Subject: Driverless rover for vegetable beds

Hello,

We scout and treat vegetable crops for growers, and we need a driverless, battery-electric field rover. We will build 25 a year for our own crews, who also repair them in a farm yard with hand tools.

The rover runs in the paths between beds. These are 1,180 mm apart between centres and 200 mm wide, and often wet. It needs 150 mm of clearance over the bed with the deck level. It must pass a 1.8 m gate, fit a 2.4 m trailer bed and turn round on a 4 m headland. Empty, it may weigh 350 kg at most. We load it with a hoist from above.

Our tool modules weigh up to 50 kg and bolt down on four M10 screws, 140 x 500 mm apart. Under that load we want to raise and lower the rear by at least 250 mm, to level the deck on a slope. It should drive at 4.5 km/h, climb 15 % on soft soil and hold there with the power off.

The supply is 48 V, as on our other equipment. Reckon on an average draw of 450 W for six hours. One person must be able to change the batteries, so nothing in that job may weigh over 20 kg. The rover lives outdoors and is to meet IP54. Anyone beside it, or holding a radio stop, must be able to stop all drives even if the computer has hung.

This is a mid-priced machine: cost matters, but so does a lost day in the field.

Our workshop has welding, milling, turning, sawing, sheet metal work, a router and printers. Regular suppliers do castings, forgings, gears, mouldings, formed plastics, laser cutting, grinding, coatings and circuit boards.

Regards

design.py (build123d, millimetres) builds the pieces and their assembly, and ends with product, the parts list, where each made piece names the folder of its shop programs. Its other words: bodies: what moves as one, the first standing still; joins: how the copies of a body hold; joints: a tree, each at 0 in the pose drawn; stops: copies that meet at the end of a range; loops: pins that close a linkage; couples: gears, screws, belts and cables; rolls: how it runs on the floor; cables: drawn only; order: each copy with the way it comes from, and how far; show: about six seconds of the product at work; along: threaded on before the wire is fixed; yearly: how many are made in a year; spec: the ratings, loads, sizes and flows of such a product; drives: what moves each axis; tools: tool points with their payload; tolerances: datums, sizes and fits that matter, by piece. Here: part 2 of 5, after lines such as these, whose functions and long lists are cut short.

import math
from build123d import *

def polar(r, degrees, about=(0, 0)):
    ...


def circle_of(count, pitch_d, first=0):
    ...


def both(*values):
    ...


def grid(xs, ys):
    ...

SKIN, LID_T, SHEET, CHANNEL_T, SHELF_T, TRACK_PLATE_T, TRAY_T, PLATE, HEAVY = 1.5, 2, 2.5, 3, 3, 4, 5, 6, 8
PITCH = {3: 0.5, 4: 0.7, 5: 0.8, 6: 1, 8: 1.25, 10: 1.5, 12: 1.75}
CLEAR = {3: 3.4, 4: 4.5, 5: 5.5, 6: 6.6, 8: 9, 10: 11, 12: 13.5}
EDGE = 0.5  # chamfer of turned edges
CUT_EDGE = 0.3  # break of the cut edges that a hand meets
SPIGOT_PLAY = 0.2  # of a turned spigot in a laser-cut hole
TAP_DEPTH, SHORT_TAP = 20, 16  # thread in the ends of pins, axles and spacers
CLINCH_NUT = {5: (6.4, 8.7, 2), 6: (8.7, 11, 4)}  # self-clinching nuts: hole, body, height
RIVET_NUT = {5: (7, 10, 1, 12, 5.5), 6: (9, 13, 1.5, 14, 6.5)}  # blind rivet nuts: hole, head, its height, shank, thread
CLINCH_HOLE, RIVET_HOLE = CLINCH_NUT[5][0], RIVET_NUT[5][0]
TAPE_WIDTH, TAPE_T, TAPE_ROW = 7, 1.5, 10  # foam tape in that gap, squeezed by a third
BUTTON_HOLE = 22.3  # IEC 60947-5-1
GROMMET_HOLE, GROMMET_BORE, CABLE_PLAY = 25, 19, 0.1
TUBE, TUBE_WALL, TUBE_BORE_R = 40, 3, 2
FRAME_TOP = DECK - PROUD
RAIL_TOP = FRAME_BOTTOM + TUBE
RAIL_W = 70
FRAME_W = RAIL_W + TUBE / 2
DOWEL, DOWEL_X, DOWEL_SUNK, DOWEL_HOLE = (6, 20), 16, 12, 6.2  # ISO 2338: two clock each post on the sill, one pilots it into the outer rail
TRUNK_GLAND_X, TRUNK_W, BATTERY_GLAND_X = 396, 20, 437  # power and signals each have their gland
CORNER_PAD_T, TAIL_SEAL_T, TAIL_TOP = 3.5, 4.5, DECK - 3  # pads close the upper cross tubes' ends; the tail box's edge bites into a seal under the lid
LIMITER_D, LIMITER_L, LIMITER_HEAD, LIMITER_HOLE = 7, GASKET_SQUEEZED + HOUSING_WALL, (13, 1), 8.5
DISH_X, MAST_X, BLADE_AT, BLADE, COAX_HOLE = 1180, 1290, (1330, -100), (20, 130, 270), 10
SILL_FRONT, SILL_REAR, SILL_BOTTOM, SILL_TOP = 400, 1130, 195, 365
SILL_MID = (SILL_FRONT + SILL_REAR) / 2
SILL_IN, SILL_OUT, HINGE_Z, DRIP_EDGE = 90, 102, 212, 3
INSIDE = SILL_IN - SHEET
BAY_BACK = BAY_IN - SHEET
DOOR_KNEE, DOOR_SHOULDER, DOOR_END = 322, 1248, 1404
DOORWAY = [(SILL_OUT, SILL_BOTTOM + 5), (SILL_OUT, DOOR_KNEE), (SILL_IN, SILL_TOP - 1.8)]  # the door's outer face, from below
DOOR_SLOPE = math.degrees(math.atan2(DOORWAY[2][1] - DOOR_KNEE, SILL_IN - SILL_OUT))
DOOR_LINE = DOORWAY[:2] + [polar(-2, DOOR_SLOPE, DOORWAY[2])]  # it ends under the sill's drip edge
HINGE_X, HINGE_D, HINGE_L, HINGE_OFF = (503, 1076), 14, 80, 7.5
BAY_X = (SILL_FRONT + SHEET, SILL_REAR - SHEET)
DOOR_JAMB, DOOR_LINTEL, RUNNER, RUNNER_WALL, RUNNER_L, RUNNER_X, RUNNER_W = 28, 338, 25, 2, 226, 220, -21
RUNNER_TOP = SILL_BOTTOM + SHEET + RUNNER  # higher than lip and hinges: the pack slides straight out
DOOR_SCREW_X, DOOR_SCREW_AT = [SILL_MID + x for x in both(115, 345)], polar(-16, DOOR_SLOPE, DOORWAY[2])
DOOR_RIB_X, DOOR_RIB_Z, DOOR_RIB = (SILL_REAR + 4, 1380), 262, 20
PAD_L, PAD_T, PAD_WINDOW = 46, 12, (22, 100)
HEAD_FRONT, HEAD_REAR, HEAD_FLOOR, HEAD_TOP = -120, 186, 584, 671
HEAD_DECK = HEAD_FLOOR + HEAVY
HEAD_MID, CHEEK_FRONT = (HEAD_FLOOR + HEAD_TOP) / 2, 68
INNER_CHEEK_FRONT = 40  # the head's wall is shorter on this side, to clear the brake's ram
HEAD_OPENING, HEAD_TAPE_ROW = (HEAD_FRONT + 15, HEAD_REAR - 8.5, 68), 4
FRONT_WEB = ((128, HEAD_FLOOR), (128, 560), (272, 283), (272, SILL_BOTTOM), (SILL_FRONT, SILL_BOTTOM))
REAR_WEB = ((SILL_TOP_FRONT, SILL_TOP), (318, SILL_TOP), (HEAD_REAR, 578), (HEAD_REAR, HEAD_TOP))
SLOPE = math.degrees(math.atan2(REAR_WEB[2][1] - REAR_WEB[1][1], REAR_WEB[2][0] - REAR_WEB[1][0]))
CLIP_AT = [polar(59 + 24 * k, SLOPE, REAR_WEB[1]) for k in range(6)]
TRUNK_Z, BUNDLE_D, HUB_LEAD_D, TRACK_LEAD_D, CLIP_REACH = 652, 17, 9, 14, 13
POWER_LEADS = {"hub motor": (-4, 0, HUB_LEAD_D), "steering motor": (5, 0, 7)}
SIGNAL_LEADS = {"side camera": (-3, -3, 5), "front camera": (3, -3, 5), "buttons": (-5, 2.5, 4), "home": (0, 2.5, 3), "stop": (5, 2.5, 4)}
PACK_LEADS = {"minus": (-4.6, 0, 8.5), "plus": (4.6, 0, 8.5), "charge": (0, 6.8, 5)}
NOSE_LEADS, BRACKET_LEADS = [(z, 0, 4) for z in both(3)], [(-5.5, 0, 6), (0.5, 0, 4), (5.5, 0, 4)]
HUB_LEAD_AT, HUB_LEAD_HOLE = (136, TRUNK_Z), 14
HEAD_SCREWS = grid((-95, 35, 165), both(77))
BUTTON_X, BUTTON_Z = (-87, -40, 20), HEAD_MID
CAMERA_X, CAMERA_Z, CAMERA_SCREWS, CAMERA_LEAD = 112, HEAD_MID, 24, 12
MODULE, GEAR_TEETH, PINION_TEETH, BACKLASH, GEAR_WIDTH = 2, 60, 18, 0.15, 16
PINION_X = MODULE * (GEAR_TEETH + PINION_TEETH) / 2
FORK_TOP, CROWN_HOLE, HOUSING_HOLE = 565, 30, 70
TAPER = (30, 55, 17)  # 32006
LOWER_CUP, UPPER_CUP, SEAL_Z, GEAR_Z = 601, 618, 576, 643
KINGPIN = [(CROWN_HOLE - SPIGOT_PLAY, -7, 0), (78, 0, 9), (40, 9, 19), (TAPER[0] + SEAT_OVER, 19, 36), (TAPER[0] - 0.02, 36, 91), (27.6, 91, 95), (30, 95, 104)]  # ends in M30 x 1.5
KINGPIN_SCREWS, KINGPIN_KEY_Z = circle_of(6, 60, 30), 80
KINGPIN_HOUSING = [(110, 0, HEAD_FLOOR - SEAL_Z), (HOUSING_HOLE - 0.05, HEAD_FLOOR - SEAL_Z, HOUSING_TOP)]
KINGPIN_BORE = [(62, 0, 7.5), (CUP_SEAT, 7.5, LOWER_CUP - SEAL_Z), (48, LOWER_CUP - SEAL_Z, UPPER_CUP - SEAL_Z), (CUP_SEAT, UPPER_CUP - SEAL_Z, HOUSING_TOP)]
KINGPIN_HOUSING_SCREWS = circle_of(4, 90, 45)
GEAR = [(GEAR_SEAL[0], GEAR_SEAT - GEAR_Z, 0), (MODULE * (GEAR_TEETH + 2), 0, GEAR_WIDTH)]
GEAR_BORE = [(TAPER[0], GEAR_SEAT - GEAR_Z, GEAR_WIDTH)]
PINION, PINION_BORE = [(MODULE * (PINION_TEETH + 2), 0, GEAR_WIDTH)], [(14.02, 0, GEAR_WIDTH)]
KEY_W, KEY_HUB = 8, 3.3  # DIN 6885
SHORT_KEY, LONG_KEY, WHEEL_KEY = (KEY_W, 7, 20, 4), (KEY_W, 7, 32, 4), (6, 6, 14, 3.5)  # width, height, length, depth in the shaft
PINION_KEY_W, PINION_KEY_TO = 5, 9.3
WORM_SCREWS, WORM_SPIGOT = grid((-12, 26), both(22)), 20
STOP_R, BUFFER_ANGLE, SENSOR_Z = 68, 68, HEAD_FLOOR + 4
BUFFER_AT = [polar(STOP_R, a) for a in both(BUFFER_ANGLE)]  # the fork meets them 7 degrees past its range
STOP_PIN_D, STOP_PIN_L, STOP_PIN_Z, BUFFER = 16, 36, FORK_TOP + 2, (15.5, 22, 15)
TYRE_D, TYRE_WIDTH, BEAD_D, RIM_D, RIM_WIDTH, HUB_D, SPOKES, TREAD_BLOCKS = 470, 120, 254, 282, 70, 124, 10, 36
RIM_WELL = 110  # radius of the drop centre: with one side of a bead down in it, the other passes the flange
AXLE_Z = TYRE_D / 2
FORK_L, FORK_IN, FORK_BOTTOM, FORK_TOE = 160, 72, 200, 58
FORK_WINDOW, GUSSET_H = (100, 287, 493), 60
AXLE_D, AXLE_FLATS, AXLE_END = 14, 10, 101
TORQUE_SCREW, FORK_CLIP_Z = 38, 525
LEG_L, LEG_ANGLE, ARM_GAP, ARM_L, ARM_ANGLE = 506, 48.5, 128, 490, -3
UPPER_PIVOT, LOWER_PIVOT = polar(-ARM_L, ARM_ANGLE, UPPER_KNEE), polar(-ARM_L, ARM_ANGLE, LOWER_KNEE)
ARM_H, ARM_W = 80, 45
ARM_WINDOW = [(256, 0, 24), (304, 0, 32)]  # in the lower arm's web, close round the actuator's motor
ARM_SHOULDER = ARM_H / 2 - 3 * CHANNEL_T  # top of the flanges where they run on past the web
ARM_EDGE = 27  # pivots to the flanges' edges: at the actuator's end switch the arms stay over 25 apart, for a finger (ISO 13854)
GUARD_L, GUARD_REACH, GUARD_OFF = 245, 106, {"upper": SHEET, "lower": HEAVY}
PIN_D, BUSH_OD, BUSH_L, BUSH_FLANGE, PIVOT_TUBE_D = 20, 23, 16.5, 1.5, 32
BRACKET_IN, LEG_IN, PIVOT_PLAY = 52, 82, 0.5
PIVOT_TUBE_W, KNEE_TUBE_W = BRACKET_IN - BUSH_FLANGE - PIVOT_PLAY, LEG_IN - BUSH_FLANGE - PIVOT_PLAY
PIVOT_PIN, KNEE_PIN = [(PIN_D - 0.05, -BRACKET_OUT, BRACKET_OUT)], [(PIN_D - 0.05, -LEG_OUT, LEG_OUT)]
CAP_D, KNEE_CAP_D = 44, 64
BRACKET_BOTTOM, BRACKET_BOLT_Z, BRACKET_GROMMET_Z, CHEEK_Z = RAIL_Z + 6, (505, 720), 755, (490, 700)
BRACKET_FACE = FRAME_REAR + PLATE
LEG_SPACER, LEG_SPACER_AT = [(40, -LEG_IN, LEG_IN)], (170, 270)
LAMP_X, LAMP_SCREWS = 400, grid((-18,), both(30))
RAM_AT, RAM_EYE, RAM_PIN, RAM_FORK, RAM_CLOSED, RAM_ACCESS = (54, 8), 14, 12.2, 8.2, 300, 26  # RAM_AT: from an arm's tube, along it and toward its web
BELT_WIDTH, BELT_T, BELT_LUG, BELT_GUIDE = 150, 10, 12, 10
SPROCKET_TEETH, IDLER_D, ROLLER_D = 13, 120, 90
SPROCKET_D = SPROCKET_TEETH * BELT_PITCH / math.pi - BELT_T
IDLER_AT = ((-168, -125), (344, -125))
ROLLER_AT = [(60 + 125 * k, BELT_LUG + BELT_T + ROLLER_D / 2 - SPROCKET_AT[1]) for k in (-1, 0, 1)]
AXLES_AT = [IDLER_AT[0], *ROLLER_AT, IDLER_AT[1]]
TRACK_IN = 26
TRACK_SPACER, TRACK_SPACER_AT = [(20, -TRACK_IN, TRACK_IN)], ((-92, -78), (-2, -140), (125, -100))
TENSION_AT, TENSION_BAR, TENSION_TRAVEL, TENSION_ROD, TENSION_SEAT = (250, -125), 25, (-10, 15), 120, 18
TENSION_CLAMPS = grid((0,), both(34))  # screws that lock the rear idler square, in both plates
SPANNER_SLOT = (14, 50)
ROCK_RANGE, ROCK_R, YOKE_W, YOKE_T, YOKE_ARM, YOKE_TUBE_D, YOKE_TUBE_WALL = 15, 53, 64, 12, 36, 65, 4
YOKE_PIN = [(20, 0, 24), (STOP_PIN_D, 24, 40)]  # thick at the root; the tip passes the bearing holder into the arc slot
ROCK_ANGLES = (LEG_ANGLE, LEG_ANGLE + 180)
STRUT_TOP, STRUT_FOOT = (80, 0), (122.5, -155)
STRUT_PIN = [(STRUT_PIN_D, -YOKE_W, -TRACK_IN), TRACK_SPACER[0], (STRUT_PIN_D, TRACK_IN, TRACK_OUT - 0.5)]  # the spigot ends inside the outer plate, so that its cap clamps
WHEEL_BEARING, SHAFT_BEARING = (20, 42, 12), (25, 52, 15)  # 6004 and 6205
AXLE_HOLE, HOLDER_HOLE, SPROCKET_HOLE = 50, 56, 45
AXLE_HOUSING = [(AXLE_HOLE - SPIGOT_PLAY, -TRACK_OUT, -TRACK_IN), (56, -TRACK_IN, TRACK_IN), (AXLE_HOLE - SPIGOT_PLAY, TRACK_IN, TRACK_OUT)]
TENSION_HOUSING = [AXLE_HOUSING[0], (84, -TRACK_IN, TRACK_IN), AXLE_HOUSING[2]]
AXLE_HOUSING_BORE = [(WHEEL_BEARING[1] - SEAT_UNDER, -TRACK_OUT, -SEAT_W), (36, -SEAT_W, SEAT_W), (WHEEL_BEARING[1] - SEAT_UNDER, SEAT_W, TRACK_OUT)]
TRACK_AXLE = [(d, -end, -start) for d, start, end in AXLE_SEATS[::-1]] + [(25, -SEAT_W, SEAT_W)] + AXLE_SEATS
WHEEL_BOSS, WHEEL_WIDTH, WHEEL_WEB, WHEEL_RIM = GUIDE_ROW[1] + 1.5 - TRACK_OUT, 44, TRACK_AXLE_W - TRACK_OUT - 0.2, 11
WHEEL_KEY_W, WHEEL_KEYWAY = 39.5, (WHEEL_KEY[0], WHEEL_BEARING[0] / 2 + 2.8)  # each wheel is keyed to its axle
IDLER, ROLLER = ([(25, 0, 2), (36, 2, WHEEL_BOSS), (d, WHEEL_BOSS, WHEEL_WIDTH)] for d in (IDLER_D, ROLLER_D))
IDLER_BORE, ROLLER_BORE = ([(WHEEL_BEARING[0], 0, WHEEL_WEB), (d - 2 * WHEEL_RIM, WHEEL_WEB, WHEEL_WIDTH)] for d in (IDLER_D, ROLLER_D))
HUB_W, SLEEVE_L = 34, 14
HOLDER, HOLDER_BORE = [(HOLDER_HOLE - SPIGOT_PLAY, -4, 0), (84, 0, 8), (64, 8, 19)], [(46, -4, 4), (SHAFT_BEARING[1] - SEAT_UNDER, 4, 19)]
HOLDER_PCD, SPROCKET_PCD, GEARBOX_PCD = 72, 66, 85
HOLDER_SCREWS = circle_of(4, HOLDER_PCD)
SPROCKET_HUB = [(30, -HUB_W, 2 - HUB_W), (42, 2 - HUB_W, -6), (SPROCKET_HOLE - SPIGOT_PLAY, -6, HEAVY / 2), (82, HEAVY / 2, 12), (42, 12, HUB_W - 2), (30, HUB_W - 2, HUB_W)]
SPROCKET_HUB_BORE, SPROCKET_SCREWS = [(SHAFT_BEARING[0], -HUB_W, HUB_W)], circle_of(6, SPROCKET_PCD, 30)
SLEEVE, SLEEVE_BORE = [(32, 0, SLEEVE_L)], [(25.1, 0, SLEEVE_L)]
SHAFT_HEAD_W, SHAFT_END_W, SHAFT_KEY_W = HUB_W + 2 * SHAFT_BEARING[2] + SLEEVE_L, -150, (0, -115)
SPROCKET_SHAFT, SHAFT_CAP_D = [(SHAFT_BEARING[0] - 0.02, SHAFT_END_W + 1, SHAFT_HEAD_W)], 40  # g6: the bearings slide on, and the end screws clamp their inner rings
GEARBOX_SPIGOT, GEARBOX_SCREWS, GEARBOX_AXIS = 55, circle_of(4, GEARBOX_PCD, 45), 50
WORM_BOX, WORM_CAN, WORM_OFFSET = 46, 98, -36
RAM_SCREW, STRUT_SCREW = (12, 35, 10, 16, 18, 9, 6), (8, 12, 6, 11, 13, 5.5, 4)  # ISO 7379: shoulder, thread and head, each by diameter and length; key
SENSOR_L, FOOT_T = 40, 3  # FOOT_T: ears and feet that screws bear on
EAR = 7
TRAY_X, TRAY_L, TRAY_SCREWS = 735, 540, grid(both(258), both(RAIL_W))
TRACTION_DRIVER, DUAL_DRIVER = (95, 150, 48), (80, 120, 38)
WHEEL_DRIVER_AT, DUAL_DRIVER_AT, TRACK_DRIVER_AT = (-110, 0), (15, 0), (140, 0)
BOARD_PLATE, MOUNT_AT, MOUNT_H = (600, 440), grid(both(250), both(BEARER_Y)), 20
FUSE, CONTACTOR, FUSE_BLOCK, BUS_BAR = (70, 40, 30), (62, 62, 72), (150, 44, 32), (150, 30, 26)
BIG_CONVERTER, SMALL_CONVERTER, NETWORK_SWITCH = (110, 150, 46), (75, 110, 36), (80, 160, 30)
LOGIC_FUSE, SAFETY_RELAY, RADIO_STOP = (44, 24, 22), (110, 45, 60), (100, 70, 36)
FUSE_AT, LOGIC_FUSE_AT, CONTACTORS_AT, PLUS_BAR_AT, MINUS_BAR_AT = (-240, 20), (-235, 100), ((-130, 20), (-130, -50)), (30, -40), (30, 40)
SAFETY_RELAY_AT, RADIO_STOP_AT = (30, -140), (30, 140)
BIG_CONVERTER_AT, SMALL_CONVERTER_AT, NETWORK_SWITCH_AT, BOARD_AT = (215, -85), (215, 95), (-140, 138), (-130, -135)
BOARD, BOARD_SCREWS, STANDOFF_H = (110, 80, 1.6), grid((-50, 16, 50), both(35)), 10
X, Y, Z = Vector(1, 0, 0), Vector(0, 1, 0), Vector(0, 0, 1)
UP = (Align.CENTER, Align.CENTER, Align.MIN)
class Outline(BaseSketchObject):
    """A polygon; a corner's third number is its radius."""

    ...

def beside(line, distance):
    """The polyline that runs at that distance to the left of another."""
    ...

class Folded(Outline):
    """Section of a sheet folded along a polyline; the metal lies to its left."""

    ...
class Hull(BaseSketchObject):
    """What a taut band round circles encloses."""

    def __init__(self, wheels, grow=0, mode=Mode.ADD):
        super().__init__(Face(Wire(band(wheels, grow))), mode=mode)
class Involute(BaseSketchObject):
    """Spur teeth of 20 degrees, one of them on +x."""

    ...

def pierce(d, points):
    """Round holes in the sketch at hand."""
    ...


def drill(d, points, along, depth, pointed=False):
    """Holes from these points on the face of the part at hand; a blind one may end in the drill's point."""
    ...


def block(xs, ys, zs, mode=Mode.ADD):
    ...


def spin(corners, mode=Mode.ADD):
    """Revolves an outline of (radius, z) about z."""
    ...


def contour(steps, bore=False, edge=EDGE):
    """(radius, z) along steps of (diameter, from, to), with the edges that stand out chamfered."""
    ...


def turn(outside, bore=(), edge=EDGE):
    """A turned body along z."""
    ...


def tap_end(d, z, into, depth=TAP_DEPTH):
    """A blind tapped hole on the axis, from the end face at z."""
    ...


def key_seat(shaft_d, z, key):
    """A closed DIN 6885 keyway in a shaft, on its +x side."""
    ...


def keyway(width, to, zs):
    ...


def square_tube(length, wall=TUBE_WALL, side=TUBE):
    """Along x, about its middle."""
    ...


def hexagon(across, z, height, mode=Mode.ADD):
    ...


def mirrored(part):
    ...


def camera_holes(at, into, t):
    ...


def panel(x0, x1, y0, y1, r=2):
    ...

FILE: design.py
def make_sill_end():
    low, high, out = SILL_BOTTOM + SHEET, SILL_TOP - SHEET, SILL_OUT - SHEET
    with BuildPart() as end:
        with BuildSketch():
            Outline([(-BAY_BACK, low, SHEET + 1), (out, low, SHEET + 1), (out, DOOR_KNEE), (INSIDE, high), (-BAY_BACK, high)])
        extrude(amount=SHEET / 2, both=True)
    return end.part


def make_post_pad():
    # Takes the posts' bolts and dowels under the sill's top
    with BuildPart() as pad:
        with BuildSketch():
            RectangleRounded(PAD_L, 2 * INSIDE - 7, 3)
            RectangleRounded(*PAD_WINDOW, 8, mode=Mode.SUBTRACT)
            pierce(12, grid((0,), both(RAIL_W)))
            pierce(DOWEL_HOLE, grid(both(DOWEL_X), both(RAIL_W)))
        extrude(amount=PAD_T)
    return pad.part


def door_screws(deep):
    """The door's screws on a right sill, so deep behind its face, and the way into it."""
    w, z = polar(deep, DOOR_SLOPE + 90, DOOR_SCREW_AT)
    return [Vector(x, w, z) for x in DOOR_SCREW_X], Vector(0, *polar(1, DOOR_SLOPE + 90))


def door_surround(line, t, margin, window):
    """A flat frame that follows the doorway, about the sill's middle; window: its half length, bottom and top."""
    (half, low, high), (w, _), (_, knee) = window, line[0], line[1]
    with BuildSketch(Plane.YZ) as section:
        Folded(line, t)
    extrude(section.sketch, (BAY_X[1] - BAY_X[0]) / 2 - margin, both=True)
    with BuildSketch(Plane.XZ.offset(-w)) as upright:
        Outline([(-half, low, 4), (half, low, 4), (half, knee + t), (-half, knee + t)])
    extrude(upright.sketch, 2 * t, both=True, mode=Mode.SUBTRACT)
    with BuildSketch(Plane((0, w, knee), x_dir=X, z_dir=X.cross(Vector(0, *polar(1, DOOR_SLOPE))))) as leaning:
        Outline([(-half, 0), (half, 0), (half, high - knee, 4), (-half, high - knee, 4)])
    extrude(leaning.sketch, 2 * t, both=True, mode=Mode.SUBTRACT)


def make_door_frame():
    # Welded into the doorway; it takes the door's seal and screws
    points, into = door_screws(SHEET)
    with BuildPart() as frame:
        door_surround(beside(DOORWAY, SHEET), SHEET, 0, (BAY_X[1] - SILL_MID - DOOR_JAMB, RUNNER_TOP - 1, DOOR_LINTEL))
        drill(RIVET_HOLE, [p - X * SILL_MID for p in points], into, SHEET)
    return frame.part


def make_door_tape():
    """Four butted lengths, before they are squeezed."""
    low, top = HINGE_Z + 1.5, DOOR_LINE[2][1] - 1
    with BuildPart() as tape:
        door_surround(beside([(SILL_OUT, low), *DOOR_LINE[1:]], SHEET - TAPE_T), TAPE_T, 2, (BAY_X[1] - SILL_MID - 2 - TAPE_WIDTH, low + TAPE_WIDTH, top - TAPE_WIDTH + 2))
    return tape.part


def make_pack_runner():
    with BuildPart() as runner:
        square_tube(RUNNER_L, RUNNER_WALL, RUNNER)
    return runner.part


def make_door_rib():
    # Stiffens the skirt from behind
    front, rear = DOOR_RIB_X
    with BuildPart() as rib:
        with BuildSketch():
            Outline([(front, 0), (front, -DOOR_RIB, 4), (rear - 120, -DOOR_RIB), (rear, -5, 2), (rear, 0)])
        extrude(amount=CHANNEL_T / 2, both=True)
    return rib.part


def make_right_door():
    """Closes the battery bay and runs on as a skirt in front of the track."""
    with BuildPart() as door:
        with BuildSketch(Plane.YZ.offset(SILL_FRONT)):
            Folded(DOOR_LINE, SKIN)
        extrude(amount=DOOR_END - SILL_FRONT)
        with BuildSketch(Plane.XZ):
            Outline([(SILL_FRONT, SILL_BOTTOM), (SILL_REAR + 45, SILL_BOTTOM), (SILL_REAR + 45, HINGE_Z + 1, 4), (SILL_FRONT, HINGE_Z + 1)])
        extrude(amount=-SILL_OUT, mode=Mode.SUBTRACT)
        with BuildSketch(Plane((0, *DOOR_LINE[1]), x_dir=(1, 0, 0), z_dir=X.cross(Vector(0, *polar(1, DOOR_SLOPE))))):
            Outline([(DOOR_SHOULDER, 45), (DOOR_END + 1, 12), (DOOR_END + 1, 45)])
        extrude(amount=5, both=True, mode=Mode.SUBTRACT)
        ends = door.edges().filter_by(Axis.Z).group_by(Axis.Y)[-1].sort_by(Axis.X)
        chamfer([ends[0], ends[-1]], CUT_EDGE)  # dressed by hand with the rib's welds
        drill(CLEAR[5], *door_screws(0), SKIN)
    return door.part


def make_left_door():
    return mirrored(make_right_door())


def cheek_outline(seam):
    front = [FRONT_WEB[0], *[(*p, 2 * SHEET) for p in FRONT_WEB[1:4]], FRONT_WEB[4]]
    head = [(HEAD_REAR, HEAD_TOP), (seam, HEAD_TOP), (seam, HEAD_FLOOR)]
    Outline(front + [(SILL_FRONT, SILL_TOP), (*REAR_WEB[1], SHEET), (*REAR_WEB[2], SHEET)] + head)


def make_inner_cheek():
    with BuildPart() as cheek:
        with BuildSketch():
            cheek_outline(INNER_CHEEK_FRONT)
            pierce(HUB_LEAD_HOLE, [HUB_LEAD_AT])
        extrude(amount=SHEET / 2, both=True)
        chamfer([e for face in cheek.faces().filter_by(Plane.XY) for e in face.outer_wire().edges()], CUT_EDGE)  # dressed by hand with the weld seams
    return cheek.part


def make_outer_cheek():
    with BuildPart() as cheek:
        with BuildSketch():
            cheek_outline(CHEEK_FRONT)
            pierce(CAMERA_LEAD, [(CAMERA_X, CAMERA_Z)])
            pierce(CLEAR[4], [(CAMERA_X, CAMERA_Z + dz) for dz in both(CAMERA_SCREWS)])
        extrude(amount=SHEET / 2, both=True)
    return cheek.part


def make_front_web():
    with BuildPart() as web:
        with BuildSketch(Plane.XZ):
            Folded(FRONT_WEB, SHEET)
        extrude(amount=INSIDE, both=True)
        drill(8, [(SILL_FRONT - 30, 0, SILL_BOTTOM)], (0, 0, 1), SHEET)  # drain and vent
    return web.part


def make_rear_web():
    into = polar(1, SLOPE + 90)
    with BuildPart() as web:
        with BuildSketch(Plane.XZ):
            Folded(REAR_WEB, SHEET)
        extrude(amount=INSIDE, both=True)
        drill(GROMMET_HOLE, [(HEAD_REAR, y, TRUNK_Z) for y in both(TRUNK_W)], (-1, 0, 0), SHEET)
        drill(RIVET_HOLE, [(x, 0, z) for x, z in CLIP_AT], (into[0], 0, into[1]), SHEET)
    return web.part


def head_plan():
    """The inside of a steering head, from above."""
    front, rear = HEAD_FRONT + SHEET, HEAD_REAR - SHEET
    Outline([(front, -INSIDE, SHEET + 0.5), (rear, -INSIDE, 1), (rear, INSIDE, 1), (front, INSIDE, SHEET + 0.5)])


def make_head_plate():
    with BuildPart() as plate:
        with BuildSketch():
            head_plan()
            pierce(HOUSING_HOLE, [(0, 0)])
            pierce(CLEAR[8], KINGPIN_HOUSING_SCREWS)
            pierce(WORM_SPIGOT, [(PINION_X, 0)])
            pierce(CLEAR[6], [(PINION_X + x, y) for x, y in WORM_SCREWS])
            pierce(12, [(-STOP_R, 0)])  # M12 x 1 for the home sensor
            pierce(STOP_PIN_D + SPIGOT_PLAY, BUFFER_AT)
        extrude(amount=HEAVY)
        chamfer(plate.edges().filter_by(GeomType.CIRCLE).group_by(SortBy.RADIUS)[-1].sort_by(Axis.Z)[0], EDGE)
    return plate.part


def make_stop_pin():
    # Two under each head
    with BuildPart() as pin:
        turn([(STOP_PIN_D, 0, STOP_PIN_L)])
    return pin.part


def make_head_wall():
    """Front and sides of a steering head, with its buttons and front camera; turned over, it serves the other side."""
    with BuildPart() as wall:
        with BuildSketch():
            Folded([(CHEEK_FRONT, SILL_IN), (HEAD_FRONT, SILL_IN), (HEAD_FRONT, -SILL_IN), (INNER_CHEEK_FRONT, -SILL_IN)], SHEET)
        extrude(amount=HEAD_TOP - HEAD_MID, both=True)
        drill(BUTTON_HOLE, [(x, SILL_IN, 0) for x in BUTTON_X], (0, -1, 0), SHEET)
        camera_holes((HEAD_FRONT, 0, 0), (1, 0, 0), SHEET)
    return wall.part


def make_head_rim():
    # Welded into the top of a head; it takes the lid's seal and screws
    front, rear, half = HEAD_OPENING
    with BuildPart() as rim:
        with BuildSketch():
            head_plan()
            with Locations(((front + rear) / 2, 0)):
                RectangleRounded(rear - front, 2 * half, 6, mode=Mode.SUBTRACT)
            pierce(RIVET_HOLE, HEAD_SCREWS)
        extrude(amount=-SHEET)
    return rim.part


def make_head_lid():
    with BuildPart() as lid:
        with BuildSketch():
            panel(HEAD_FRONT - 1, HEAD_REAR + 1, -SILL_IN - 1, SILL_IN + 1, 5)
            pierce(CLEAR[5], HEAD_SCREWS)
        extrude(amount=SHELF_T)
    return lid.part


# ---------------------------------------------------------------- steering and fork


def make_kingpin():
    with BuildPart() as kingpin:
        turn(KINGPIN)
        drill(8, KINGPIN_SCREWS, (0, 0, 1), KINGPIN[1][2])
        key_seat(TAPER[0], KINGPIN_KEY_Z, SHORT_KEY)
    return kingpin.part


def make_kingpin_housing():
    with BuildPart() as housing:
        turn(KINGPIN_HOUSING, KINGPIN_BORE)
        drill(8, KINGPIN_HOUSING_SCREWS, (0, 0, 1), KINGPIN_HOUSING[0][2])
    return housing.part


def gear_body(teeth, blank, bore, key_w, key_to):
    span = (blank[0][1], blank[-1][2])
    turn(blank, bore)
    with BuildSketch() as gaps:
        Circle(blank[-1][0])
        Involute(teeth, mode=Mode.SUBTRACT)
    extrude(gaps.sketch, GEAR_WIDTH, mode=Mode.SUBTRACT)
    keyway(key_w, key_to, span)


def make_steering_gear():
    with BuildPart() as gear:
        gear_body(GEAR_TEETH, GEAR, GEAR_BORE, KEY_W, TAPER[0] / 2 + KEY_HUB)
    return gear.part


def make_steering_pinion():
    with BuildPart() as pinion:
        gear_body(PINION_TEETH, PINION, PINION_BORE, PINION_KEY_W, PINION_KEY_TO)
    return pinion.part


def make_fork_leg():
    """From the wheel's axis; the slot takes the hub motor's 10 mm flats."""
    half, top, toe, slot = FORK_L / 2, FORK_TOP - AXLE_Z, FORK_BOTTOM - AXLE_Z, AXLE_FLATS / 2 + 0.1
    width, low, high = FORK_WINDOW
    with BuildPart() as leg:
        with BuildSketch():
            dropout = [(-slot, toe, 3), (-slot, AXLE_D / 2, 1), (slot, AXLE_D / 2, 1), (slot, toe, 3)]
            Outline([(-half, top, 2), (-half, toe, FORK_TOE), *dropout, (half, toe, FORK_TOE), (half, top, 2)])
            with Locations((0, (low + high) / 2 - AXLE_Z)):
                RectangleRounded(width, high - low, 8, mode=Mode.SUBTRACT)
            pierce(6, [(0, TORQUE_SCREW)])
            pierce(5, [(0, FORK_CLIP_Z - AXLE_Z)])
        extrude(amount=PLATE / 2, both=True)
    return leg.part


def make_fork_crown():
    with BuildPart() as crown:
        with BuildSketch():
            RectangleRounded(FORK_L, 2 * FORK_IN, 1)
            pierce(CROWN_HOLE, [(0, 0)])
            pierce(CLEAR[8], KINGPIN_SCREWS)
            pierce(8, [(-STOP_R, 0)])
        extrude(amount=-HEAVY)
    return crown.part


def make_fork_gusset():
    with BuildPart() as gusset:
        with BuildSketch():
            Rectangle(2 * FORK_IN, GUSSET_H)
        extrude(amount=SHEET / 2, both=True)
    return gusset.part


def make_torque_arm():
    with BuildPart() as arm:
        with BuildSketch():
            Hull([(0, 0, 15), (0, TORQUE_SCREW, 10)])
            RectangleRounded(AXLE_FLATS + 0.2, AXLE_D + 0.4, 2, mode=Mode.SUBTRACT)
            pierce(CLEAR[6], [(0, TORQUE_SCREW)])
        extrude(amount=TRACK_PLATE_T / 2, both=True)
    return arm.part


# ---------------------------------------------------------------- lift linkage


def make_bracket_plate():
    """Also the rear wall of the pod; it laps on the frame all round, and steps over the outer rail."""
    step, over = RAIL_W - TUBE / 2 - 0.5, RAIL_TOP + 0.5
    with BuildPart() as plate:
        with BuildSketch():
            Outline([(-FRAME_W, BRACKET_BOTTOM, 2), (step, BRACKET_BOTTOM, 2), (step, over, 3), (FRAME_W, over, 2), (FRAME_W, FRAME_TOP, 4), (-FRAME_W, FRAME_TOP, 4)])
            pierce(CLEAR[10], grid(both(RAIL_W), BRACKET_BOLT_Z))
            pierce(GROMMET_HOLE, [(0, BRACKET_GROMMET_Z)])
        extrude(amount=PLATE / 2, both=True)
    return plate.part


def make_bracket_cheek():
    (x, z), (low, high) = UPPER_PIVOT, CHEEK_Z
    with BuildPart() as cheek:
        with BuildSketch():
            Outline([(BRACKET_FACE, low), (x + 18, low, 25), (x + 18, z - 30, 12), (x + 34, z - 12, 20), (x + 34, z + 34, 30), (BRACKET_FACE, high)])
            pierce(PIN_D, [UPPER_PIVOT, LOWER_PIVOT])
        extrude(amount=PLATE / 2, both=True)
    return cheek.part


def arm_channel(eye_x):
    """From its front pivot, with the web on top. The web takes the track's side force from pivot to pivot; the flanges run on round both."""
    half, nose = ARM_H / 2, 30
    with BuildSketch(Plane.YZ.offset(-nose)) as section:
        Folded([(ARM_W, -ARM_EDGE), (ARM_W, half), (-ARM_W, half), (-ARM_W, -ARM_EDGE)], CHANNEL_T)
    extrude(section.sketch, ARM_L + 2 * nose)
    with BuildSketch(Plane.XZ) as flange:
        rear = [(ARM_L + nose, -ARM_EDGE, 28), (ARM_L + nose, ARM_SHOULDER, 28), (ARM_L, ARM_SHOULDER, 2), (ARM_L, half + 1)]
        Outline(rear + [(ARM_L - c[0], *c[1:]) for c in rear[::-1]])
        pierce(PIVOT_TUBE_D + 0.3, [(0, 0), (ARM_L, 0)])
        pierce(RAM_ACCESS, [(eye_x, RAM_AT[1])])  # reaches the actuator's pin
    extrude(flange.sketch, ARM_W, both=True, mode=Mode.INTERSECT)


def make_upper_arm():
    with BuildPart() as arm:
        arm_channel(RAM_AT[0])
        drill(CLINCH_HOLE, [(LAMP_X + x, y, ARM_H / 2) for x, y in LAMP_SCREWS], (0, 0, -1), CHANNEL_T)
        drill(CAMERA_LEAD, [(LAMP_X, 0, ARM_H / 2)], (0, 0, -1), CHANNEL_T)
    return arm.part


def make_lower_arm():
    """Fitted web down; the window clears the actuator's motor and lets mud out."""
    with BuildPart() as arm:
        arm_channel(ARM_L - RAM_AT[0])
        with BuildSketch(Plane.XY.offset(ARM_H / 2)):
            Hull(ARM_WINDOW)
        extrude(amount=-CHANNEL_T, mode=Mode.SUBTRACT)
    return arm.part


def make_arm_tab():
    # Stands on an arm's web and round its tube, and takes one end of the actuator, with play for paint and weld draw
    web, nose = ARM_H / 2 - CHANNEL_T, RAM_AT[0] + RAM_EYE
    with BuildPart() as tab:
        with BuildSketch():
            Outline([(nose, web), (-25, web, 30), (-25, -32, 24), (nose, RAM_AT[1] - RAM_EYE + 2, RAM_EYE - 1)])
            pierce(RAM_PIN, [RAM_AT])
            pierce(PIVOT_TUBE_D + 0.3, [(0, 0)])
        extrude(amount=PLATE / 2, both=True)
    return tab.part


def make_arm_guard():
    """From the same pivot as the arm's tab; laps over the other arm, clear of both tubes."""
    with BuildPart() as guard:
        with BuildSketch():
            Outline([(-25, -78, 8), (16, -GUARD_REACH, 8), (GUARD_L, -GUARD_REACH, 10), (GUARD_L, -10, 10), (25, -10, 3), (25, -24, 3), (-25, -24, 8)])
        extrude(amount=SKIN / 2, both=True)
    return guard.part


def guard_strip(t):
    """Holds a guard off its arm's flank, so that it clears the other arm."""
    with BuildPart() as strip:
        block((25, 135), (-ARM_EDGE, -7), both(t / 2))
    return strip.part


def make_upper_guard_strip():
    return guard_strip(GUARD_OFF["upper"])


def make_lower_guard_strip():
    return guard_strip(GUARD_OFF["lower"])


def bush_tube(half):
    """Reamed H7 for the bushes after welding."""
    with BuildPart() as tube:
        spin([(PIVOT_TUBE_D / 2, -half), (PIVOT_TUBE_D / 2, half)] + contour([(BUSH_OD, -half, half)], True)[::-1])
    return tube.part


def make_pivot_tube():
    return bush_tube(PIVOT_TUBE_W)


def make_knee_tube():
    return bush_tube(KNEE_TUBE_W)


def tapped_bar(steps, d, depth=TAP_DEPTH):
    """A turned bar with a tapped hole in each end."""
    with BuildPart() as bar:
        turn(steps)
        tap_end(d, steps[0][1], 1, depth)
        tap_end(d, steps[-1][2], -1, depth)
    return bar.part


def make_pivot_pin():
    return tapped_bar(PIVOT_PIN, 10)


def make_knee_pin():
    return tapped_bar(KNEE_PIN, 10)


def make_leg_spacer():
    return tapped_bar(LEG_SPACER, 10)


def pin_cap(d, t=PLATE):
    with BuildPart() as cap:
        with BuildSketch():
            Circle(d / 2)
            pierce(CLEAR[10], [(0, 0)])
        extrude(amount=t)
    return cap.part


def make_pin_cap():
    return pin_cap(CAP_D)


def make_knee_cap():
    return pin_cap(KNEE_CAP_D)


def make_shaft_cap():
    # Draws the sprocket shaft's stack against the gear motor's hollow output
    return pin_cap(SHAFT_CAP_D, HEAVY)


def leg_outline(foot_r):
    """From the sprocket's axis, along the leg."""
    Hull([(0, 0, ARM_H / 2), (LEG_L, 0, ARM_H / 2)])
    Hull([(0, 0, foot_r), (140, 0, ARM_H / 2 - 1)])
    pierce(PIN_D, [(LEG_L, 0), (LEG_L - ARM_GAP, 0)])
    pierce(CLEAR[10], grid(LEG_SPACER_AT, (0,)))


def make_outer_leg():
    with BuildPart() as leg:
        with BuildSketch():
            leg_outline(45)
            pierce(HOLDER_HOLE, [(0, 0)])
            pierce(CLEAR[5], circle_of(4, HOLDER_PCD, 45))
        extrude(amount=PLATE / 2, both=True)
    return leg.part


def make_inner_leg():
    with BuildPart() as leg:
        with BuildSketch():
            leg_outline(56)
            pierce(GEARBOX_SPIGOT + SPIGOT_PLAY, [(0, 0)])
            pierce(CLEAR[8], GEARBOX_SCREWS)
        extrude(amount=PLATE / 2, both=True)
    return leg.part


# ---------------------------------------------------------------- track unit


def make_track_plate():
    """The arc slots end the rocking at the yoke's pins; the rear idler and its clamp screws slide in the straight ones."""
    rear = IDLER_AT[1]
    with BuildPart() as plate:
        with BuildSketch():
            Hull([(0, 0, 70), (*IDLER_AT[0], 38), (*ROLLER_AT[0], 32), (*ROLLER_AT[2], 32), (rear[0] + sum(TENSION_TRAVEL) / 2, rear[1], 47)])
            pierce(120, [((a[0] + b[0]) / 2, a[1] - 80) for a, b in zip(ROLLER_AT, ROLLER_AT[1:])])  # room for the belt to ride up between the rollers
            for window in (
                [(-62, -112, 8), (-12, -112, 8), (-12, -74, 8), (-62, -60, 8)],
                [(12, -112, 8), (112, -112, 8), (112, 8, 8), (62, 20, 8), (50, -40, 8), (12, -54, 8)],
                [(138, -112, 8), (208, -112, 8), (208, -50, 8), (138, -18, 8)],
            ):
                Outline(window, mode=Mode.SUBTRACT)
            pierce(HOLDER_HOLE, [(0, 0)])
            pierce(CLEAR[5], HOLDER_SCREWS)
            pierce(AXLE_HOLE, AXLES_AT[:-1])
            for d, spots in ((AXLE_HOLE, [(0, 0)]), (CLEAR[8], TENSION_CLAMPS)):
                with Locations(*[(rear[0] + sum(TENSION_TRAVEL) / 2, rear[1] + z) for _, z in spots]):
                    SlotCenterToCenter(TENSION_TRAVEL[1] - TENSION_TRAVEL[0], d, mode=Mode.SUBTRACT)
            pierce(STRUT_PIN[0][0] + SPIGOT_PLAY, [STRUT_FOOT])
            pierce(CLEAR[8], [*TRACK_SPACER_AT, TENSION_AT])
            with Locations(*[(TENSION_AT[0] + x, TENSION_AT[1]) for x in both((TENSION_BAR + SPANNER_SLOT[0]) / 2)]):  # a spanner reaches the tension nuts
                RectangleRounded(*SPANNER_SLOT, 5, mode=Mode.SUBTRACT)
            for angle in ROCK_ANGLES:
                SlotArc(Edge.make_three_point_arc(*(polar(ROCK_R, angle + a * (ROCK_RANGE - 0.3)) for a in (-1, 0, 1))), STOP_PIN_D + 0.6, mode=Mode.SUBTRACT)
        extrude(amount=TRACK_PLATE_T / 2, both=True)
    return plate.part


def make_track_spacer():
    return tapped_bar(TRACK_SPACER, 8, SHORT_TAP)


def make_tension_block():
    with BuildPart() as bar:
        Box(TENSION_BAR, TENSION_BAR, 2 * TRACK_IN)
        drill(8 - PITCH[8], [(0, 0, -TRACK_IN)], (0, 0, 1), 2 * TRACK_IN)
        for s in (-1, 1):
            drill(8, [(0, 0, s * TRACK_IN)], (0, 0, -s), SHORT_TAP)
        drill(CLEAR[10], [(-TENSION_BAR / 2, 0, 0)], (1, 0, 0), TENSION_BAR)
    return bar.part


def make_axle_housing():
    with BuildPart() as housing:
        turn(AXLE_HOUSING, AXLE_HOUSING_BORE)
    return housing.part


def make_tension_housing():
    with BuildPart() as housing:
        turn(TENSION_HOUSING, AXLE_HOUSING_BORE)
        drill(10, [(0, 0, 0)], (-1, 0, 0), TENSION_HOUSING[1][0])
        drill(8 - PITCH[8], [(*p, -TRACK_IN) for p in TENSION_CLAMPS], (0, 0, 1), 2 * TRACK_IN)
        for s in (-1, 1):
            drill(8, [(*p, s * TRACK_IN) for p in TENSION_CLAMPS], (0, 0, -s), TAP_DEPTH)
    return housing.part


def make_strut_pin():
    # Lies in both track plates, is screwed to the outer one, and stands out inboard for the gas spring's rod
    with BuildPart() as pin:
        turn(STRUT_PIN)
        tap_end(STRUT_SCREW[2], STRUT_PIN[0][1], 1, SHORT_TAP)
        tap_end(10, STRUT_PIN[-1][2], -1)
    return pin.part


def make_track_axle():
    with BuildPart() as axle:
        add(tapped_bar(TRACK_AXLE, 10))
        for w in both(WHEEL_KEY_W):
            key_seat(TRACK_AXLE[0][0], w, WHEEL_KEY)
    return axle.part


def make_idler():
    with BuildPart() as idler:
        turn(IDLER, IDLER_BORE)
        keyway(*WHEEL_KEYWAY, (0, WHEEL_WEB))
    return idler.part


def make_roller():
    with BuildPart() as roller:
        turn(ROLLER, ROLLER_BORE)
        keyway(*WHEEL_KEYWAY, (0, WHEEL_WEB))
    return roller.part


def make_bearing_holder():
    with BuildPart() as holder:
        turn(HOLDER, HOLDER_BORE)
        drill(5, HOLDER_SCREWS, (0, 0, 1), HOLDER[1][2])
    return holder.part


def make_sprocket_shaft():
    with BuildPart() as shaft:
        turn(SPROCKET_SHAFT)
        tap_end(10, SPROCKET_SHAFT[0][1], 1)
        tap_end(10, SHAFT_HEAD_W, -1)
        for w in SHAFT_KEY_W:
            key_seat(SPROCKET_SHAFT[0][0], w, LONG_KEY)
    return shaft.part


def make_shaft_sleeve():
    with BuildPart() as sleeve:
        turn(SLEEVE, SLEEVE_BORE)
    return sleeve.part

def make_sprocket_hub():
    with BuildPart() as hub:
        turn(SPROCKET_HUB, SPROCKET_HUB_BORE)
        drill(6, SPROCKET_SCREWS, (0, 0, 1), HUB_W)
        keyway(KEY_W, SHAFT_BEARING[0] / 2 + KEY_HUB, both(HUB_W))
    return hub.part


def make_sprocket():
    r = SPROCKET_D / 2
    with BuildPart() as sprocket:
        with BuildSketch():
            Circle(r)
            with PolarLocations(0, SPROCKET_TEETH):
                Outline([(r - 2, -9), (r + BELT_T + 1, -4.5, 3), (r + BELT_T + 1, 4.5, 3), (r - 2, 9)])
            pierce(SPROCKET_HOLE, [(0, 0)])
            pierce(CLEAR[6], SPROCKET_SCREWS)
            pierce(24, circle_of(6, 114))
        extrude(amount=HEAVY / 2, both=True)
    return sprocket.part


def make_yoke_tube():
    # Takes the stop's torque into the inner leg
    with BuildPart() as tube:
        with BuildSketch():
            Circle(YOKE_TUBE_D / 2)
            Circle(YOKE_TUBE_D / 2 - YOKE_TUBE_WALL, mode=Mode.SUBTRACT)
        extrude(amount=LEG_IN - YOKE_W)
    return tube.part


def make_yoke():
    # Holds the two stop pins, and the gas spring on its arm; a driver passes beside and through it
    r = YOKE_TUBE_D / 2 + 2
    with BuildPart() as yoke:
        with BuildSketch():
            Hull([(0, 0, r), (*STRUT_TOP, 12)])
            SlotCenterToCenter(2 * ROCK_R, YOKE_ARM, rotation=LEG_ANGLE)
            pierce(50, [(0, 0)])
            pierce(YOKE_PIN[0][0] + SPIGOT_PLAY, [polar(ROCK_R, a) for a in ROCK_ANGLES])
            pierce(15, [polar(GEARBOX_PCD / 2, LEG_ANGLE - 45)])
            pierce(STRUT_SCREW[2], [STRUT_TOP])
        extrude(amount=YOKE_T / 2, both=True)
    return yoke.part


def make_yoke_pin():
    # Two in each yoke carry the rover when the track stands on one idler
    with BuildPart() as pin:
        turn(YOKE_PIN)
    return pin.part


# ---------------------------------------------------------------- electrics


def ear_holes(size, at=(0, 0)):
    """A unit's screws: four on a wide one, two on a narrow one."""
    length, width, _ = size
    return [(at[0] + x, at[1] + y) for x, y in grid(both(length / 2 + EAR), both(35) if width > 100 else (0,))]


TRAY_UNITS = [
    ("Traction driver", TRACTION_DRIVER, WHEEL_DRIVER_AT),
    ("Dual driver", DUAL_DRIVER, DUAL_DRIVER_AT),
    ("Traction driver", TRACTION_DRIVER, TRACK_DRIVER_AT),
]
PLATE_UNITS = [
    ("Main fuse", FUSE, FUSE_AT),
    ("Logic fuse", LOGIC_FUSE, LOGIC_FUSE_AT),
    *[("Contactor", CONTACTOR, at) for at in CONTACTORS_AT],
    ("Fuse block", FUSE_BLOCK, PLUS_BAR_AT),
    ("Bus bar", BUS_BAR, MINUS_BAR_AT),
    ("Drive converter", BIG_CONVERTER, BIG_CONVERTER_AT),
    ("Logic converter", SMALL_CONVERTER, SMALL_CONVERTER_AT),
    ("Network switch", NETWORK_SWITCH, NETWORK_SWITCH_AT),
    ("Safety relay", SAFETY_RELAY, SAFETY_RELAY_AT),
    ("Radio stop", RADIO_STOP, RADIO_STOP_AT),
]


def make_driver_tray():
    with BuildPart() as tray:
        with BuildSketch():
            RectangleRounded(TRAY_L, 2 * FRAME_W - 8, 6)
            pierce(CLEAR[5], TRAY_SCREWS)
            pierce(5, [p for _, size, at in TRAY_UNITS for p in ear_holes(size, at)])
        extrude(amount=TRAY_T)
    return tray.part


def make_electronics_plate():
    with BuildPart() as plate:
        with BuildSketch():
            RectangleRounded(*BOARD_PLATE, 10)
            pierce(CLEAR[6], MOUNT_AT)
            pierce(5, [p for _, size, at in PLATE_UNITS for p in ear_holes(size, at)])
            pierce(3, [(BOARD_AT[0] + x, BOARD_AT[1] + y) for x, y in BOARD_SCREWS])
        extrude(amount=-TRAY_T)
    return plate.part


def make_control_board():
    with BuildPart() as board:
        with BuildSketch():
            Rectangle(*BOARD[:2])
            pierce(3.2, BOARD_SCREWS)
        extrude(amount=BOARD[2])
    return board.part


# ---------------------------------------------------------------- standard parts

BUTTON_HEADS = {3: (5.7, 1.65, 2), 4: (7.6, 2.2, 2.5), 5: (9.5, 2.75, 3), 6: (10.5, 3.3, 4), 8: (14, 4.4, 5), 10: (17.5, 5.5, 6)}  # ISO 7380
CAP_HEADS = {5: (8.5, 4), 8: (13, 6), 10: (16, 8), 12: (18, 10)}  # ISO 4762
HEX_HEADS = {8: (13, 5.3)}  # ISO 4017
BOARD_SCREW, BRACKET_BOLT = "Board screw, thread lock", "Bracket bolt"
CAMERA_SCREW, COVER_SCREW = "Camera screw, nylon patch", "Cover screw, nylon patch"  # DIN 267-28: liquid thread lock would crack the ASA and PC beside them
FRAME_SCREW, TRAY_SCREW, SET_SCREW, STRIKER_SCREW = "Frame screw, thread lock", "Tray screw, thread lock", "Set screw, thread lock", "Striker screw, thread lock"
PANEL_SCREW, FLANGE_SCREW, MOUNT_SCREW, HUB_SCREW = "Panel screw, thread lock", "Flange screw, thread lock", "Mount screw, thread lock", "Hub screw, thread lock"
TRACK_SCREW, PIN_SCREW, DRIVE_SCREW, POST_BOLT = "Track screw, thread lock", "Pin screw, thread lock", "Drive screw, thread lock", "Post bolt, thread lock"
CLAMP_SCREW, DECK_SCREW, STRUT_BOLT = "Clamp screw, thread lock", "Deck screw, nylon patch", "Gas spring screw, thread lock"
SCREWS = {
    BOARD_SCREW: ("ISO7380", 3, 6),
    CAMERA_SCREW: ("ISO7380", 4, 8),
    COVER_SCREW: ("ISO7380", 5, 10),
    PANEL_SCREW: ("ISO7380", 5, 10),
    FLANGE_SCREW: ("ISO7380", 5, 12),
    FRAME_SCREW: ("ISO7380", 5, 16),
    TRAY_SCREW: ("ISO7380", 5, 20),
    MOUNT_SCREW: ("ISO7380", 6, 12),
    HUB_SCREW: ("ISO7380", 6, 16),
    TRACK_SCREW: ("ISO7380", 8, 16),
    PIN_SCREW: ("ISO7380", 10, 20),
    DECK_SCREW: ("ISO7380", 10, 16),
    CLAMP_SCREW: ("ISO4017", 8, 20),
    STRIKER_SCREW: ("ISO4762", 8, 10),
    DRIVE_SCREW: ("ISO4762", 8, 16),
    BRACKET_BOLT: ("ISO4762", 10, 60),
    POST_BOLT: ("ISO4762", 12, 100),
}


def make_screw(name):
    standard, d, length = SCREWS[name]
    shank = [(0, -length), (d / 2 - 0.5, -length), (d / 2, 0.5 - length), (d / 2, 0)]
    with BuildPart() as screw:
        if standard == "ISO4017":
            across, high = HEX_HEADS[d]
            spin([*shank, (0, 0)])
            hexagon(across, 0, high)
        else:
            if standard == "ISO7380":
                across, high, key = BUTTON_HEADS[d]
                head = [(across / 2, 0), (across / 2, 0.15 * high), (0.42 * across, 0.55 * high), (0.3 * across, 0.88 * high), (0.2 * across, high)]
            else:
                (across, key), high = CAP_HEADS[d], d
                head = [(across / 2, 0), (across / 2, 0.9 * high), (across / 2 - 0.1 * high, high)]
            spin([*shank, *head, (0, high)])
            hexagon(key, high, -0.55 * high, Mode.SUBTRACT)
    return screw.part


def ring(bore, outside, z0, z1):
    spin([(bore / 2, z0), (outside / 2, z0), (outside / 2, z1), (bore / 2, z1)])


def make_nut(d, across, high, collar=0):
    with BuildPart() as nut:
        hexagon(across, 0, high)
        if collar:
            ring(d, 0.9 * across, high, high + collar)
        drill(d, [(0, 0, 0)], (0, 0, 1), high)
    return nut.part


def make_ring(bore, outside, width):
    with BuildPart() as part:
        ring(bore, outside, 0, width)
    return part.part


def make_bearing_ring(size, inner):
    """The outer ring carries the balls and seals."""
    bore, outside, width = size
    with BuildPart() as bearing:
        turn([(bore + 7 if inner else outside, 0, width)], [(bore if inner else bore + 7.1, 0, width)], 0.3)
        with Locations((0, 0, width / 2)):
            Torus((bore + outside) / 4, 3.25 if inner else 3.2, mode=Mode.SUBTRACT if inner else Mode.ADD)
    return bearing.part


def make_taper_cup():
    with BuildPart() as cup:
        spin([(22.1, 0), (TAPER[1] / 2, 0, 1), (TAPER[1] / 2, 13), (25.8, 13)])
    return cup.part


def make_taper_cone():
    with BuildPart() as cone:
        spin([(TAPER[0] / 2, 0), (18, 0), (18, 2), (22.6, 2), (26, 14), (21.5, 14), (21.5, TAPER[2]), (TAPER[0] / 2, TAPER[2], 1)])
    return cone.part


def make_shaft_seal(size):
    r, outside, wide = size[0] / 2, size[1] / 2, size[2]
    with BuildPart() as seal:
        spin([(outside, 0), (outside, wide), (outside - 2, wide), (outside - 2, 2), (r + 3, 2), (r + 2.5, wide - 1), (r, wide - 2), (r, 0)])
    return seal.part


def make_dowel():
    with BuildPart() as dowel:
        turn([(DOWEL[0], 0, DOWEL[1])])
    return dowel.part


def make_kingpin_nut():
    with BuildPart() as nut:
        spin([(15, 0), (19, 0), (22.5, 2), (22.5, 7), (15, 7)])
        with PolarLocations(22.5, 4):
            Box(4, 5, 14, mode=Mode.SUBTRACT)
    return nut.part


def make_key(size):
    width, height, length, _ = size
    with BuildPart() as key:
        with BuildSketch():
            SlotOverall(length, width)
        extrude(amount=height)
    return key.part


def make_pivot_bush():
    deep = BUSH_FLANGE - BUSH_L
    with BuildPart() as bush:
        spin([(PIN_D / 2 + 0.02, deep), (BUSH_OD / 2 - 0.7, deep), (BUSH_OD / 2, deep + 1.2), (BUSH_OD / 2, 0), (15, 0), (15, BUSH_FLANGE), (PIN_D / 2 + 0.02, BUSH_FLANGE)])
    return bush.part


def make_shoulder_screw(size):
    d, length, thread, thread_l, head, high, key = size
    with BuildPart() as screw:
        turn([(thread, -length - thread_l, -length), (d - 0.03, -length, 0), (head, 0, high)])
        hexagon(key, high, -0.55 * high, Mode.SUBTRACT)
    return screw.part


def make_tension_rod():
    with BuildPart() as rod:
        turn([(10, -TENSION_ROD, 0)])
    return rod.part


def make_clinch_nut(d):
    hole, body, high = CLINCH_NUT[d]
    with BuildPart() as nut:
        turn([(hole, -0.9, 0), (body, 0, high)], [(d, -0.9, high)], 0)
    return nut.part


def make_rivet_nut(d):
    # Drawn before its neck folds to a collar behind the wall
    hole, head, high, shank, thread = RIVET_NUT[d]
    with BuildPart() as nut:
        turn([(hole, -shank, 0), (head, 0, high)], [(d, -shank, thread - shank), (1.15 * d, thread - shank, high)], 0)
    return nut.part


def make_limiter():
    head, high = LIMITER_HEAD
    with BuildPart() as sleeve:
        turn([(LIMITER_D, 0, LIMITER_L), (head, LIMITER_L, LIMITER_L + high)], [(5.3, 0, LIMITER_L + high)], 0)
    return sleeve.part


def make_tape(runs, t=TAPE_T, gaps=(), gap_d=0):
    """Butted lengths of foam tape, before they are squeezed; gaps: nuts or bosses that it is cut to."""
    with BuildPart() as tape:
        with BuildSketch():
            for (x0, y0), (x1, y1) in runs:
                with Locations(((x0 + x1) / 2, (y0 + y1) / 2)):
                    Rectangle(x1 - x0 + TAPE_WIDTH, y1 - y0 + TAPE_WIDTH)
            if gaps:
                with Locations(*gaps):
                    Circle(0.75 * gap_d)
                pierce(gap_d, gaps)
        extrude(amount=t)
    return tape.part


def make_corner_pad():
    with BuildPart() as pad:
        Box(TUBE, TUBE, CORNER_PAD_T, align=UP)
    return pad.part


def make_standoff():
    with BuildPart() as standoff:
        hexagon(5.5, 0, STANDOFF_H)
        turn([(3, -6, 0)], edge=0)
        drill(3, [(0, 0, STANDOFF_H)], (0, 0, -1), 7)
    return standoff.part


def make_rubber_mount():
    with BuildPart() as mount:
        turn([(6, -18, 0), (25, 0, MOUNT_H)])
        drill(6, [(0, 0, MOUNT_H)], (0, 0, -1), 9)
    return mount.part


def cable_holes(leads, z, depth):
    for x, y, d in leads:
        drill(d + CABLE_PLAY, [(x, y, z)], (0, 0, 1), depth)


GROMMETS = {  # wall, cables, hole
    "Sill grommet": (SHEET, PACK_LEADS.values(), GROMMET_HOLE),
    "Power grommet": (SHEET, POWER_LEADS.values(), GROMMET_HOLE),
    "Signal grommet": (SHEET, SIGNAL_LEADS.values(), GROMMET_HOLE),
    "Lead grommet": (SHEET, [(0, 0, HUB_LEAD_D)], HUB_LEAD_HOLE),
    "Bracket grommet": (PLATE, BRACKET_LEADS, GROMMET_HOLE),
    "Panel grommet": (SKIN, NOSE_LEADS, GROMMET_HOLE),
    "Lid grommet": (LID_T, [(0, 0, GROMMET_BORE)], GROMMET_HOLE),  # left open: they also vent the top housing
    "Coax grommet": (LID_T, [(0, 0, 4)], COAX_HOLE),
}
GLANDS = {"Cable gland": [(0, 0, TRACK_LEAD_D)], "Pack gland": PACK_LEADS.values(), "Power gland": POWER_LEADS.values(), "Signal gland": SIGNAL_LEADS.values()}


def make_grommet(t, leads, hole):
    waist, barb = 1.025 * hole / 2, 1.04 * hole / 2 + 0.4  # drawn free; the hole squeezes it shut on its cables
    with BuildPart() as grommet:
        spin([(0, 2), (0, -t - 3), (hole / 2 - 0.5, -t - 3), (barb, -t - 1), (barb, -t), (waist, -t), (waist, 0), (hole / 2 + 3, 0), (hole / 2 + 3, 2, 1.5)])
        cable_holes(leads, -t - 3, t + 5)
    return grommet.part


def make_gland(leads):
    """As tightened on its cables."""
    with BuildPart() as gland:
        hexagon(30, 0, 7)
        hexagon(30, 9, 12)
        spin([(0, -9), (12.5, -9), (12.5, 7), (13, 9), (14.5, 21), (11, 30), (0, 30)])
        drill(19, [(0, 0, -9)], (0, 0, 1), 21)
        cable_holes(leads, 12, 18)
    return gland.part


def make_cable_clip(d, places):
    """Loops on z = 0 beside a screw at the origin; the cables run along x."""
    r = d / 2
    with BuildPart() as clip:
        with BuildSketch(Plane.YZ):
            with Locations(*[(y, r + 1.5) for y in places]):
                Circle(r + 1.5)
            Outline([(min(places), 0), (max(6, *places), 0), (max(6, *places), FOOT_T), (min(places), FOOT_T)])
            pierce(d, [(y, r + 1.5) for y in places])
        extrude(amount=6, both=True)
        drill(5.3, [(0, 0, 0)], (0, 0, 1), FOOT_T)
    return clip.part


def make_hinge_half(pin):
    """Half of a weld-on bullet hinge, about its axis x; the tip of its drop section points to -z."""
    r, half, way = HINGE_D / 2, HINGE_L / 2, 1 if pin else -1
    with BuildPart() as hinge:
        with BuildSketch():
            Outline([(way * x, y) for x, y in ((0.5, 0), (0.5, r), (half - 8, r), (half - 2, 4), (half, 0))])
        revolve(axis=Axis.X)
        with BuildSketch(Plane.YZ.offset(way * 0.5)):
            Rectangle(HINGE_OFF, HINGE_OFF, align=(Align.MAX, Align.MAX), rotation=45)
        extrude(amount=way * (half - 8.5))
        with Locations(Plane((0.5, 0, 0), z_dir=(-1, 0, 0))):
            Cylinder(4 if pin else 4.1, 24 if pin else 26, align=UP, mode=Mode.ADD if pin else Mode.SUBTRACT)
    return hinge.part


# ---------------------------------------------------------------- bought units


def make_tyre():
    # The beads are drawn free, 2 % under the rim's seat
    r, seat, half, rim = TYRE_D / 2, BEAD_D / 2 - 2.6, TYRE_WIDTH / 2, RIM_WIDTH / 2
    side = [(seat, rim - 10), (seat, rim), (RIM_D / 2 + 1, rim), (seat + 58, half + 4, 45), (r - 16, half - 3, 20), (r, 16, 60)]
    liner = [(RIM_D / 2 + 1, rim - 10), (seat + 58, half - 5, 38), (r - 26, half - 13, 14), (r - 16, 12)]
    with BuildPart() as tyre:
        spin(side + [(c[0], -c[1], *c[2:]) for c in side[::-1] + liner] + liner[::-1])
        for way, first in ((1, 0), (-1, 180 / TREAD_BLOCKS)):
            with BuildSketch(Plane.XZ) as groove:
                Outline([(r + 2, way * 9), (r - 7, way * 9), (r - 18, way * (half - 14)), (r - 34, way * (half + 2)), (r + 2, way * (half + 2))])
            cutter = extrude(groove.sketch, 6, both=True, mode=Mode.PRIVATE)
            with PolarLocations(0, TREAD_BLOCKS, first):
                add(cutter, mode=Mode.SUBTRACT)
    return tyre.part


def make_hub_wheel():
    """The hub motor's shell, cast in one with spokes and rim."""
    seat, rim, hub = BEAD_D / 2, RIM_WIDTH / 2, HUB_D / 2
    flange = [(RIM_WELL, 10), (seat, 20), (seat, rim), (RIM_D / 2, rim), (RIM_D / 2, rim + 6, 2), (seat - 5, rim + 6), (seat - 5, 24), (RIM_WELL - 6, 13)]
    shell = [(10.05, 32), (10.05, 48), (22, 48), (26, 42), (hub, 38, 4)]
    with BuildPart() as wheel:
        spin(shell + [(c[0], -c[1], *c[2:]) for c in shell[::-1]] + [(hub - 8, -32), (hub - 8, 32)])
        with BuildSketch():
            with PolarLocations(0, SPOKES):
                Outline([(hub - 5, -10), (RIM_WELL - 3, -6), (RIM_WELL - 3, 6), (hub - 5, 10)])
        extrude(amount=11, both=True)
        spin(flange + [(c[0], -c[1], *c[2:]) for c in flange[::-1]])
        with Locations(*circle_of(6, HUB_D - 20)):  # cover screws
            Cylinder(4, 85)
        with Locations(Plane(polar(RIM_WELL - 3, 180 / SPOKES), z_dir=polar(-1, 180 / SPOKES))):  # valve
            Cylinder(4, 28, align=UP)
        Cylinder(hub - 8, 64, mode=Mode.SUBTRACT)
    return wheel.part


def make_hub_stator():
    with BuildPart() as stator:
        turn([(AXLE_D, -AXLE_END, -FORK_IN), (20, -FORK_IN, -31.8), (30, -31.8, -18), (HUB_D - 18, -18, 18), (30, 18, 31.8), (20, 31.8, FORK_IN), (AXLE_D, FORK_IN, AXLE_END)])
        with PolarLocations(HUB_D / 2 - 16, 18):  # slots between the teeth
            Box(16, 4, 36, mode=Mode.SUBTRACT)
        for s, t in grid(both(1), both(1)):
            block((s * AXLE_FLATS / 2, s * AXLE_D), both(AXLE_D), (t * FORK_IN, t * AXLE_END), Mode.SUBTRACT)
    return stator.part


def make_steering_motor():
    """From its mounting face, about the output shaft."""
    with BuildPart() as motor:
        with BuildSketch():
            panel(-36, 36, -60, 34, 10)
        extrude(amount=WORM_BOX)
        turn([(WORM_SPIGOT - 0.05, -3, 0), (44, 0, WORM_BOX + 4)])
        with Locations(Plane((30, WORM_OFFSET, 26), z_dir=(1, 0, 0))):
            Cylinder(24, WORM_CAN - 30, align=UP)
        drill(6, WORM_SCREWS, (0, 0, 1), 13)
        drill(20.1, [(0, 0, 20)], (0, 0, 1), WORM_BOX)
    return motor.part


def make_steering_motor_shaft():
    seat = GEAR_Z - HEAD_DECK
    with BuildPart() as shaft:
        turn([(20, 20.1, seat), (14, seat, seat + GEAR_WIDTH - 0.5)])
        block((0, PINION_KEY_TO - 0.3), both(PINION_KEY_W / 2 - 0.01), (seat + 0.5, seat + GEAR_WIDTH - 1))
        drill(6, [(0, 0, seat + GEAR_WIDTH)], (0, 0, -1), 18)
    return shaft.part
